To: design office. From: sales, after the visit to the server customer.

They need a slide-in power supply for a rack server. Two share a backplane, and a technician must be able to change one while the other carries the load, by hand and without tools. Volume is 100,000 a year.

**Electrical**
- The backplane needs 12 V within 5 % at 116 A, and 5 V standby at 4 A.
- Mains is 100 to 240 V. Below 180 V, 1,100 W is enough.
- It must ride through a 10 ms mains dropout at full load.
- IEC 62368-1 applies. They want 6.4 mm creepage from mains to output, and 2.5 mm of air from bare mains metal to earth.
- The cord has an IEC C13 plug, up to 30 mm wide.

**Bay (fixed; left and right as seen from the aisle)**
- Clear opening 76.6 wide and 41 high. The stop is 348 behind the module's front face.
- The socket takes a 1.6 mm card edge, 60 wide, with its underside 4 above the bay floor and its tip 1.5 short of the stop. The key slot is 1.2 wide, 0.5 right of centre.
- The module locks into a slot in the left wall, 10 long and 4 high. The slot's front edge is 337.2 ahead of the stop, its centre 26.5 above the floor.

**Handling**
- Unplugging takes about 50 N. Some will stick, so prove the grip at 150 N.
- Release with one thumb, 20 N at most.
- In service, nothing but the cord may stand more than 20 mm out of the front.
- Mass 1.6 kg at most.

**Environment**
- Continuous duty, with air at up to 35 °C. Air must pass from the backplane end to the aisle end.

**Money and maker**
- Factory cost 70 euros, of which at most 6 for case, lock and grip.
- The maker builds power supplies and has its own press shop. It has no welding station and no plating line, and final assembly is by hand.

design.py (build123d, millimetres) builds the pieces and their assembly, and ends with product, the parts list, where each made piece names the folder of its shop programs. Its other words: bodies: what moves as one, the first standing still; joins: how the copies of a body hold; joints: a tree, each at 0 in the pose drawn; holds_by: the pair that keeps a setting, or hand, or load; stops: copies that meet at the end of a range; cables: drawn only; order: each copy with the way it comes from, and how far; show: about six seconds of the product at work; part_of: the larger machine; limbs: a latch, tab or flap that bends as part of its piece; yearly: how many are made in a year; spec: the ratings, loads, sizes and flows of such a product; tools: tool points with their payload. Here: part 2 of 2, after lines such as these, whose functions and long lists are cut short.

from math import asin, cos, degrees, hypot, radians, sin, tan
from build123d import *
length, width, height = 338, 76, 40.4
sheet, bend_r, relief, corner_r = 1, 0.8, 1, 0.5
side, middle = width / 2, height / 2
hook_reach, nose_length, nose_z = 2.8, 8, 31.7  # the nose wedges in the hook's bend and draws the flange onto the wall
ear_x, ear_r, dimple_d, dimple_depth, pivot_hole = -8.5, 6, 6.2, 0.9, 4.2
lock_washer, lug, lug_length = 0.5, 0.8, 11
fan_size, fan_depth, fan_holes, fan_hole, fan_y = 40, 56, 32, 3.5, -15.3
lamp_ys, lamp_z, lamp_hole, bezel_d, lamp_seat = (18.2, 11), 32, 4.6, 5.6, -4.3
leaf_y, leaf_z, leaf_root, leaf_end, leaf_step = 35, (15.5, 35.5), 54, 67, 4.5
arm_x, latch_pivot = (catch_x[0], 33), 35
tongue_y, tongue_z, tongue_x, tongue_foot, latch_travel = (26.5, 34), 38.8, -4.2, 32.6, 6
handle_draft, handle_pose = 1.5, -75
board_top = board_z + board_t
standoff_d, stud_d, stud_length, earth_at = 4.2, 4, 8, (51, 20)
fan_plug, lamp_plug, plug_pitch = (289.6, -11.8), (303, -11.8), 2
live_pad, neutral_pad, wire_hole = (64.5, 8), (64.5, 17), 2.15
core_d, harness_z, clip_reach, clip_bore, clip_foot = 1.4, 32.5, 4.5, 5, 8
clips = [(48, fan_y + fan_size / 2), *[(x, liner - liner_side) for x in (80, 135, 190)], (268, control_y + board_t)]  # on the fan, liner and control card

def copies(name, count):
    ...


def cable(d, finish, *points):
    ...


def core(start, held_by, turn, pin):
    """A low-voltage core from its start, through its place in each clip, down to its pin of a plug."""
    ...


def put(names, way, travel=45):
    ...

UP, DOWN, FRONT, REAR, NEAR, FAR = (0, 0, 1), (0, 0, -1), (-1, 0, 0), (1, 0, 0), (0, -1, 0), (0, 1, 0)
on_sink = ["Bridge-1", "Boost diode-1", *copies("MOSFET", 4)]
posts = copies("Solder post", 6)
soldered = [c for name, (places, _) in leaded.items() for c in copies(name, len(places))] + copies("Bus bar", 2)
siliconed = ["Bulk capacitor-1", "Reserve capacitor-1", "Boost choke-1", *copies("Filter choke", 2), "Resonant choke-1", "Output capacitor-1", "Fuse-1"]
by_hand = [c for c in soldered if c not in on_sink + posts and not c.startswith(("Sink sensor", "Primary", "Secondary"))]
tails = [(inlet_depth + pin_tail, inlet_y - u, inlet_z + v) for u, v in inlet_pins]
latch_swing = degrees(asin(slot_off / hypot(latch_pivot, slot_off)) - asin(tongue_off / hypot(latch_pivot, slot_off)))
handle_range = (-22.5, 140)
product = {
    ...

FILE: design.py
    "joins": [
        *[[c, "Base-1", "press"] for c in [*copies("Standoff", 6), "Earth stud-1"]],  # self-clinching, drawn without their flush heads
        *[[c, "Fan-1", "glue"] for c in copies("Fan shield", 2)], *[[f"Fan film-{i}", f"Fan shield-{i}", "glue"] for i in (1, 2)], ["Lid film-1", "Cover-1", "glue"],
        *[[c, "Liner-1", "glue"] for c in copies("Bumper", 3)], *[[f"Gap pad-{i}", f"Rectifier sink-{i}", "glue"] for i in (1, 2)],
        *[[c, wall, "glue"] for c, wall in zip(copies("Wire clip", 5), ["Fan-1", *["Liner-1"] * 3, "Control card-1"])],
        ["Latch grip-1", "Latch-1", "overmould"],
        ["Mains inlet-1", "Front panel-1", "snap"], ["Lamp bezel-1", "Front panel-1", "snap"], ["Lamp-1", "Lamp bezel-1", "snap"],
        *[[c, sink, "press"] for c, sink in zip(posts, ["Heat sink-1"] * 4 + copies("Rectifier sink", 2))],  # the knurl stands 0.15 over the hole; drawn plain
        *[[c, "Main board-1", "solder"] for c in soldered],
        *[[c, "Main board-1", "glue"] for c in siliconed],  # beads of silicone against knocks, which are not drawn
        *[[c, "Handle-1", "glue"] for c in copies("Pivot screw", 2)],  # screwed in with thread lock
        *[[c, "Control card-1", "solder"] for c in ("Primary header-1", "Secondary header-1")],
    ],
    "joints": [
        {"name": "handle", "type": "hinge", "on": "case", "moves": "handle", "at": [ear_x, 0, middle], "axis": FAR, "range": handle_range,
         "holds_by": ["Wave washer-1", "Pivot screw-1"]},
        *[{"name": name, "type": "hinge", "on": "case", "moves": name, "at": [fan_depth / 2, fan_y, middle], "axis": REAR} for name in ("outlet rotor", "inlet rotor")],
    ],
    # The leaf bends all along from its rivets to its arm
    "limbs": [{"name": "latch", "of": "Latch-1", "box": [[tongue_x - 1, 0, 0], [latch_pivot, width, height]], "at": [latch_pivot, leaf_y, sum(leaf_z) / 2],
               "axis": UP, "range": [0, latch_swing], "with": ["Latch grip-1"]}],
    "stops": [{"joint": "latch", "at": latch_swing, "between": ["latch", "Front panel-1"]}],
    # The inlet's cores are soldered to its tails and sleeved; those of the fan and lamp end in plugs and share a glass-fibre sleeve, which isn't drawn
    "cables": [
        cable(2.6, "#6b4226 plastic", (tails[0], REAR), ((50, 12, 15), REAR), ((*live_pad, board_top), DOWN)),
        cable(2.6, "#2a4fa0 plastic", (tails[1], REAR), ((50, 17, 23), REAR), ((*neutral_pad, board_top), DOWN)),
        cable(2.6, "#8fb52a plastic", (tails[2], REAR), ((earth_at[0] - lug_length, earth_at[1], sheet + lock_washer + 1.9), REAR)),
        *[core((sheet + fan_depth, -34.2 + core_d * (i % 2), 30.5 + 0.8 * i), clips[1:], 120 + 60 * i if i < 4 else None, (fan_plug[0] + plug_pitch * i, fan_plug[1])) for i in range(5)],
        *[core((4 - lamp_seat, lamp_ys[0] + 2.5 * i - 1.25, lamp_z), clips, 60 * (1 - i), (lamp_plug[0] + plug_pitch * i, lamp_plug[1])) for i in range(2)],
    ],
    "order": [
        {"put": ["Base-1"]},
        put([*copies("Standoff", 6), "Earth stud-1"], DOWN, 12),
        put(["Front panel-1"], UP),
        put(copies("Panel rivet", 2), NEAR, 5), put(copies("Panel rivet", 4)[2:], FAR, 5),
        {"group": "latch", "steps": [{"put": ["Latch-1"]}, put(["Latch grip-1"], DOWN, 10)]},
        {"put": ["@latch"], "path": [[0, -5.5, 0], [0, 0, 1.5], [0, -5, 0], [0, 0, 35]]},
        put(copies("Latch rivet", 2), FAR, 5),
        put(["Liner-1"], UP), put(copies("Bumper", 3), UP),
        {"group": "sink", "steps": [
            {"put": ["Heat sink-1"]}, put(posts[:4], DOWN, 8), put(["Thermal pad-1"], FAR, 5),
            put(on_sink, FAR, 8), put(["Sink sensor-1"], FAR, 5), put(copies("Device screw", 6), FAR, 12)]},
        *[{"group": f"comb {i}", "steps": [{"put": [f"Rectifier sink-{i}"]}, put([posts[3 + i]], DOWN, 8), put([f"Gap pad-{i}"], DOWN, 5)]} for i in (1, 2)],
        {"group": "card", "steps": [{"put": ["Control card-1"]}, put(["Primary header-1", "Secondary header-1"], FAR, 6)]},
        {"group": "board", "steps": [{"put": ["Main board-1"]}, *[put([c], UP) for c in ("@sink", "@comb 1", "@comb 2", "@card")], put(by_hand, UP)]},
        put(["@board"], UP), put(copies("Board screw", 6), UP),
        put(["Mains inlet-1", *copies("Inlet pin", 2), "Earth pin-1"], FRONT),
        put(["Toothed washer-1"], UP), put(["Earth lug-1"], UP), put(["Earth nut-1"], UP),
        put(["Lamp bezel-1"], FRONT, 12), {"put": ["Lamp-1"], "path": [[12, 0, 0], [0, 0, 20]]},
        put(["Fan-1", "Outlet rotor-1", "Rotor boss-1", "Inlet rotor-1"], UP), put(copies("Fan screw", 4), FRONT, 12), put(copies("Wire clip", 5), UP),
        {"group": "cover", "steps": [{"put": ["Cover-1"]}, put(["Lid film-1"], DOWN, 30)]},
        {"put": ["@cover"], "path": [[nose_length + 2, 0, 0], [0, 0, 30]]},
        put(copies("Cover screw", 2), UP, 8), *[put([f"{name}-{i}"], way, 5) for i, way in ((1, DOWN), (2, UP)) for name in ("Fan shield", "Fan film")],
        put(["Handle-1"], FRONT, 20), *[put([f"{name}-{i}"], way, 8) for i, way in ((1, NEAR), (2, FAR)) for name in ("Wave washer", "Pivot screw")],
    ],
    "show": [
        {"light": True, "move": {"outlet rotor": 1440, "inlet rotor": -1440}, "seconds": 2.5, "steady": True},
        {"light": False, "move": {"handle": 15 - handle_pose}, "seconds": 1.2},
        {"move": {"latch": latch_swing}, "seconds": 0.7}, {"move": {"latch": 0}, "seconds": 0.5},
        {"move": {"handle": 0}, "seconds": 1},
    ],
    "spec": {
        "size": [None, width, height], "grams": 1400, "volts": 230, "watts": 1400,
        "mates": [["Mains inlet-1", "C14"], ["Front panel-1", "fan 40 seat"]],
        "swap": {"pull": FRONT, "grip": "Handle-1", "release": "latch", "tools": False},
        "air": {"in": REAR, "watts": 190, "rise": 20},
        "amps": {"Bus bar-1": 116, "Bus bar-2": 116},
        "live": {"Heat sink-1": 340},  # it lies on the rectified mains return, as the board's mains side does
        "loads": [{"on": "Handle-1", "newtons": 150, "way": FRONT}],
    },
}
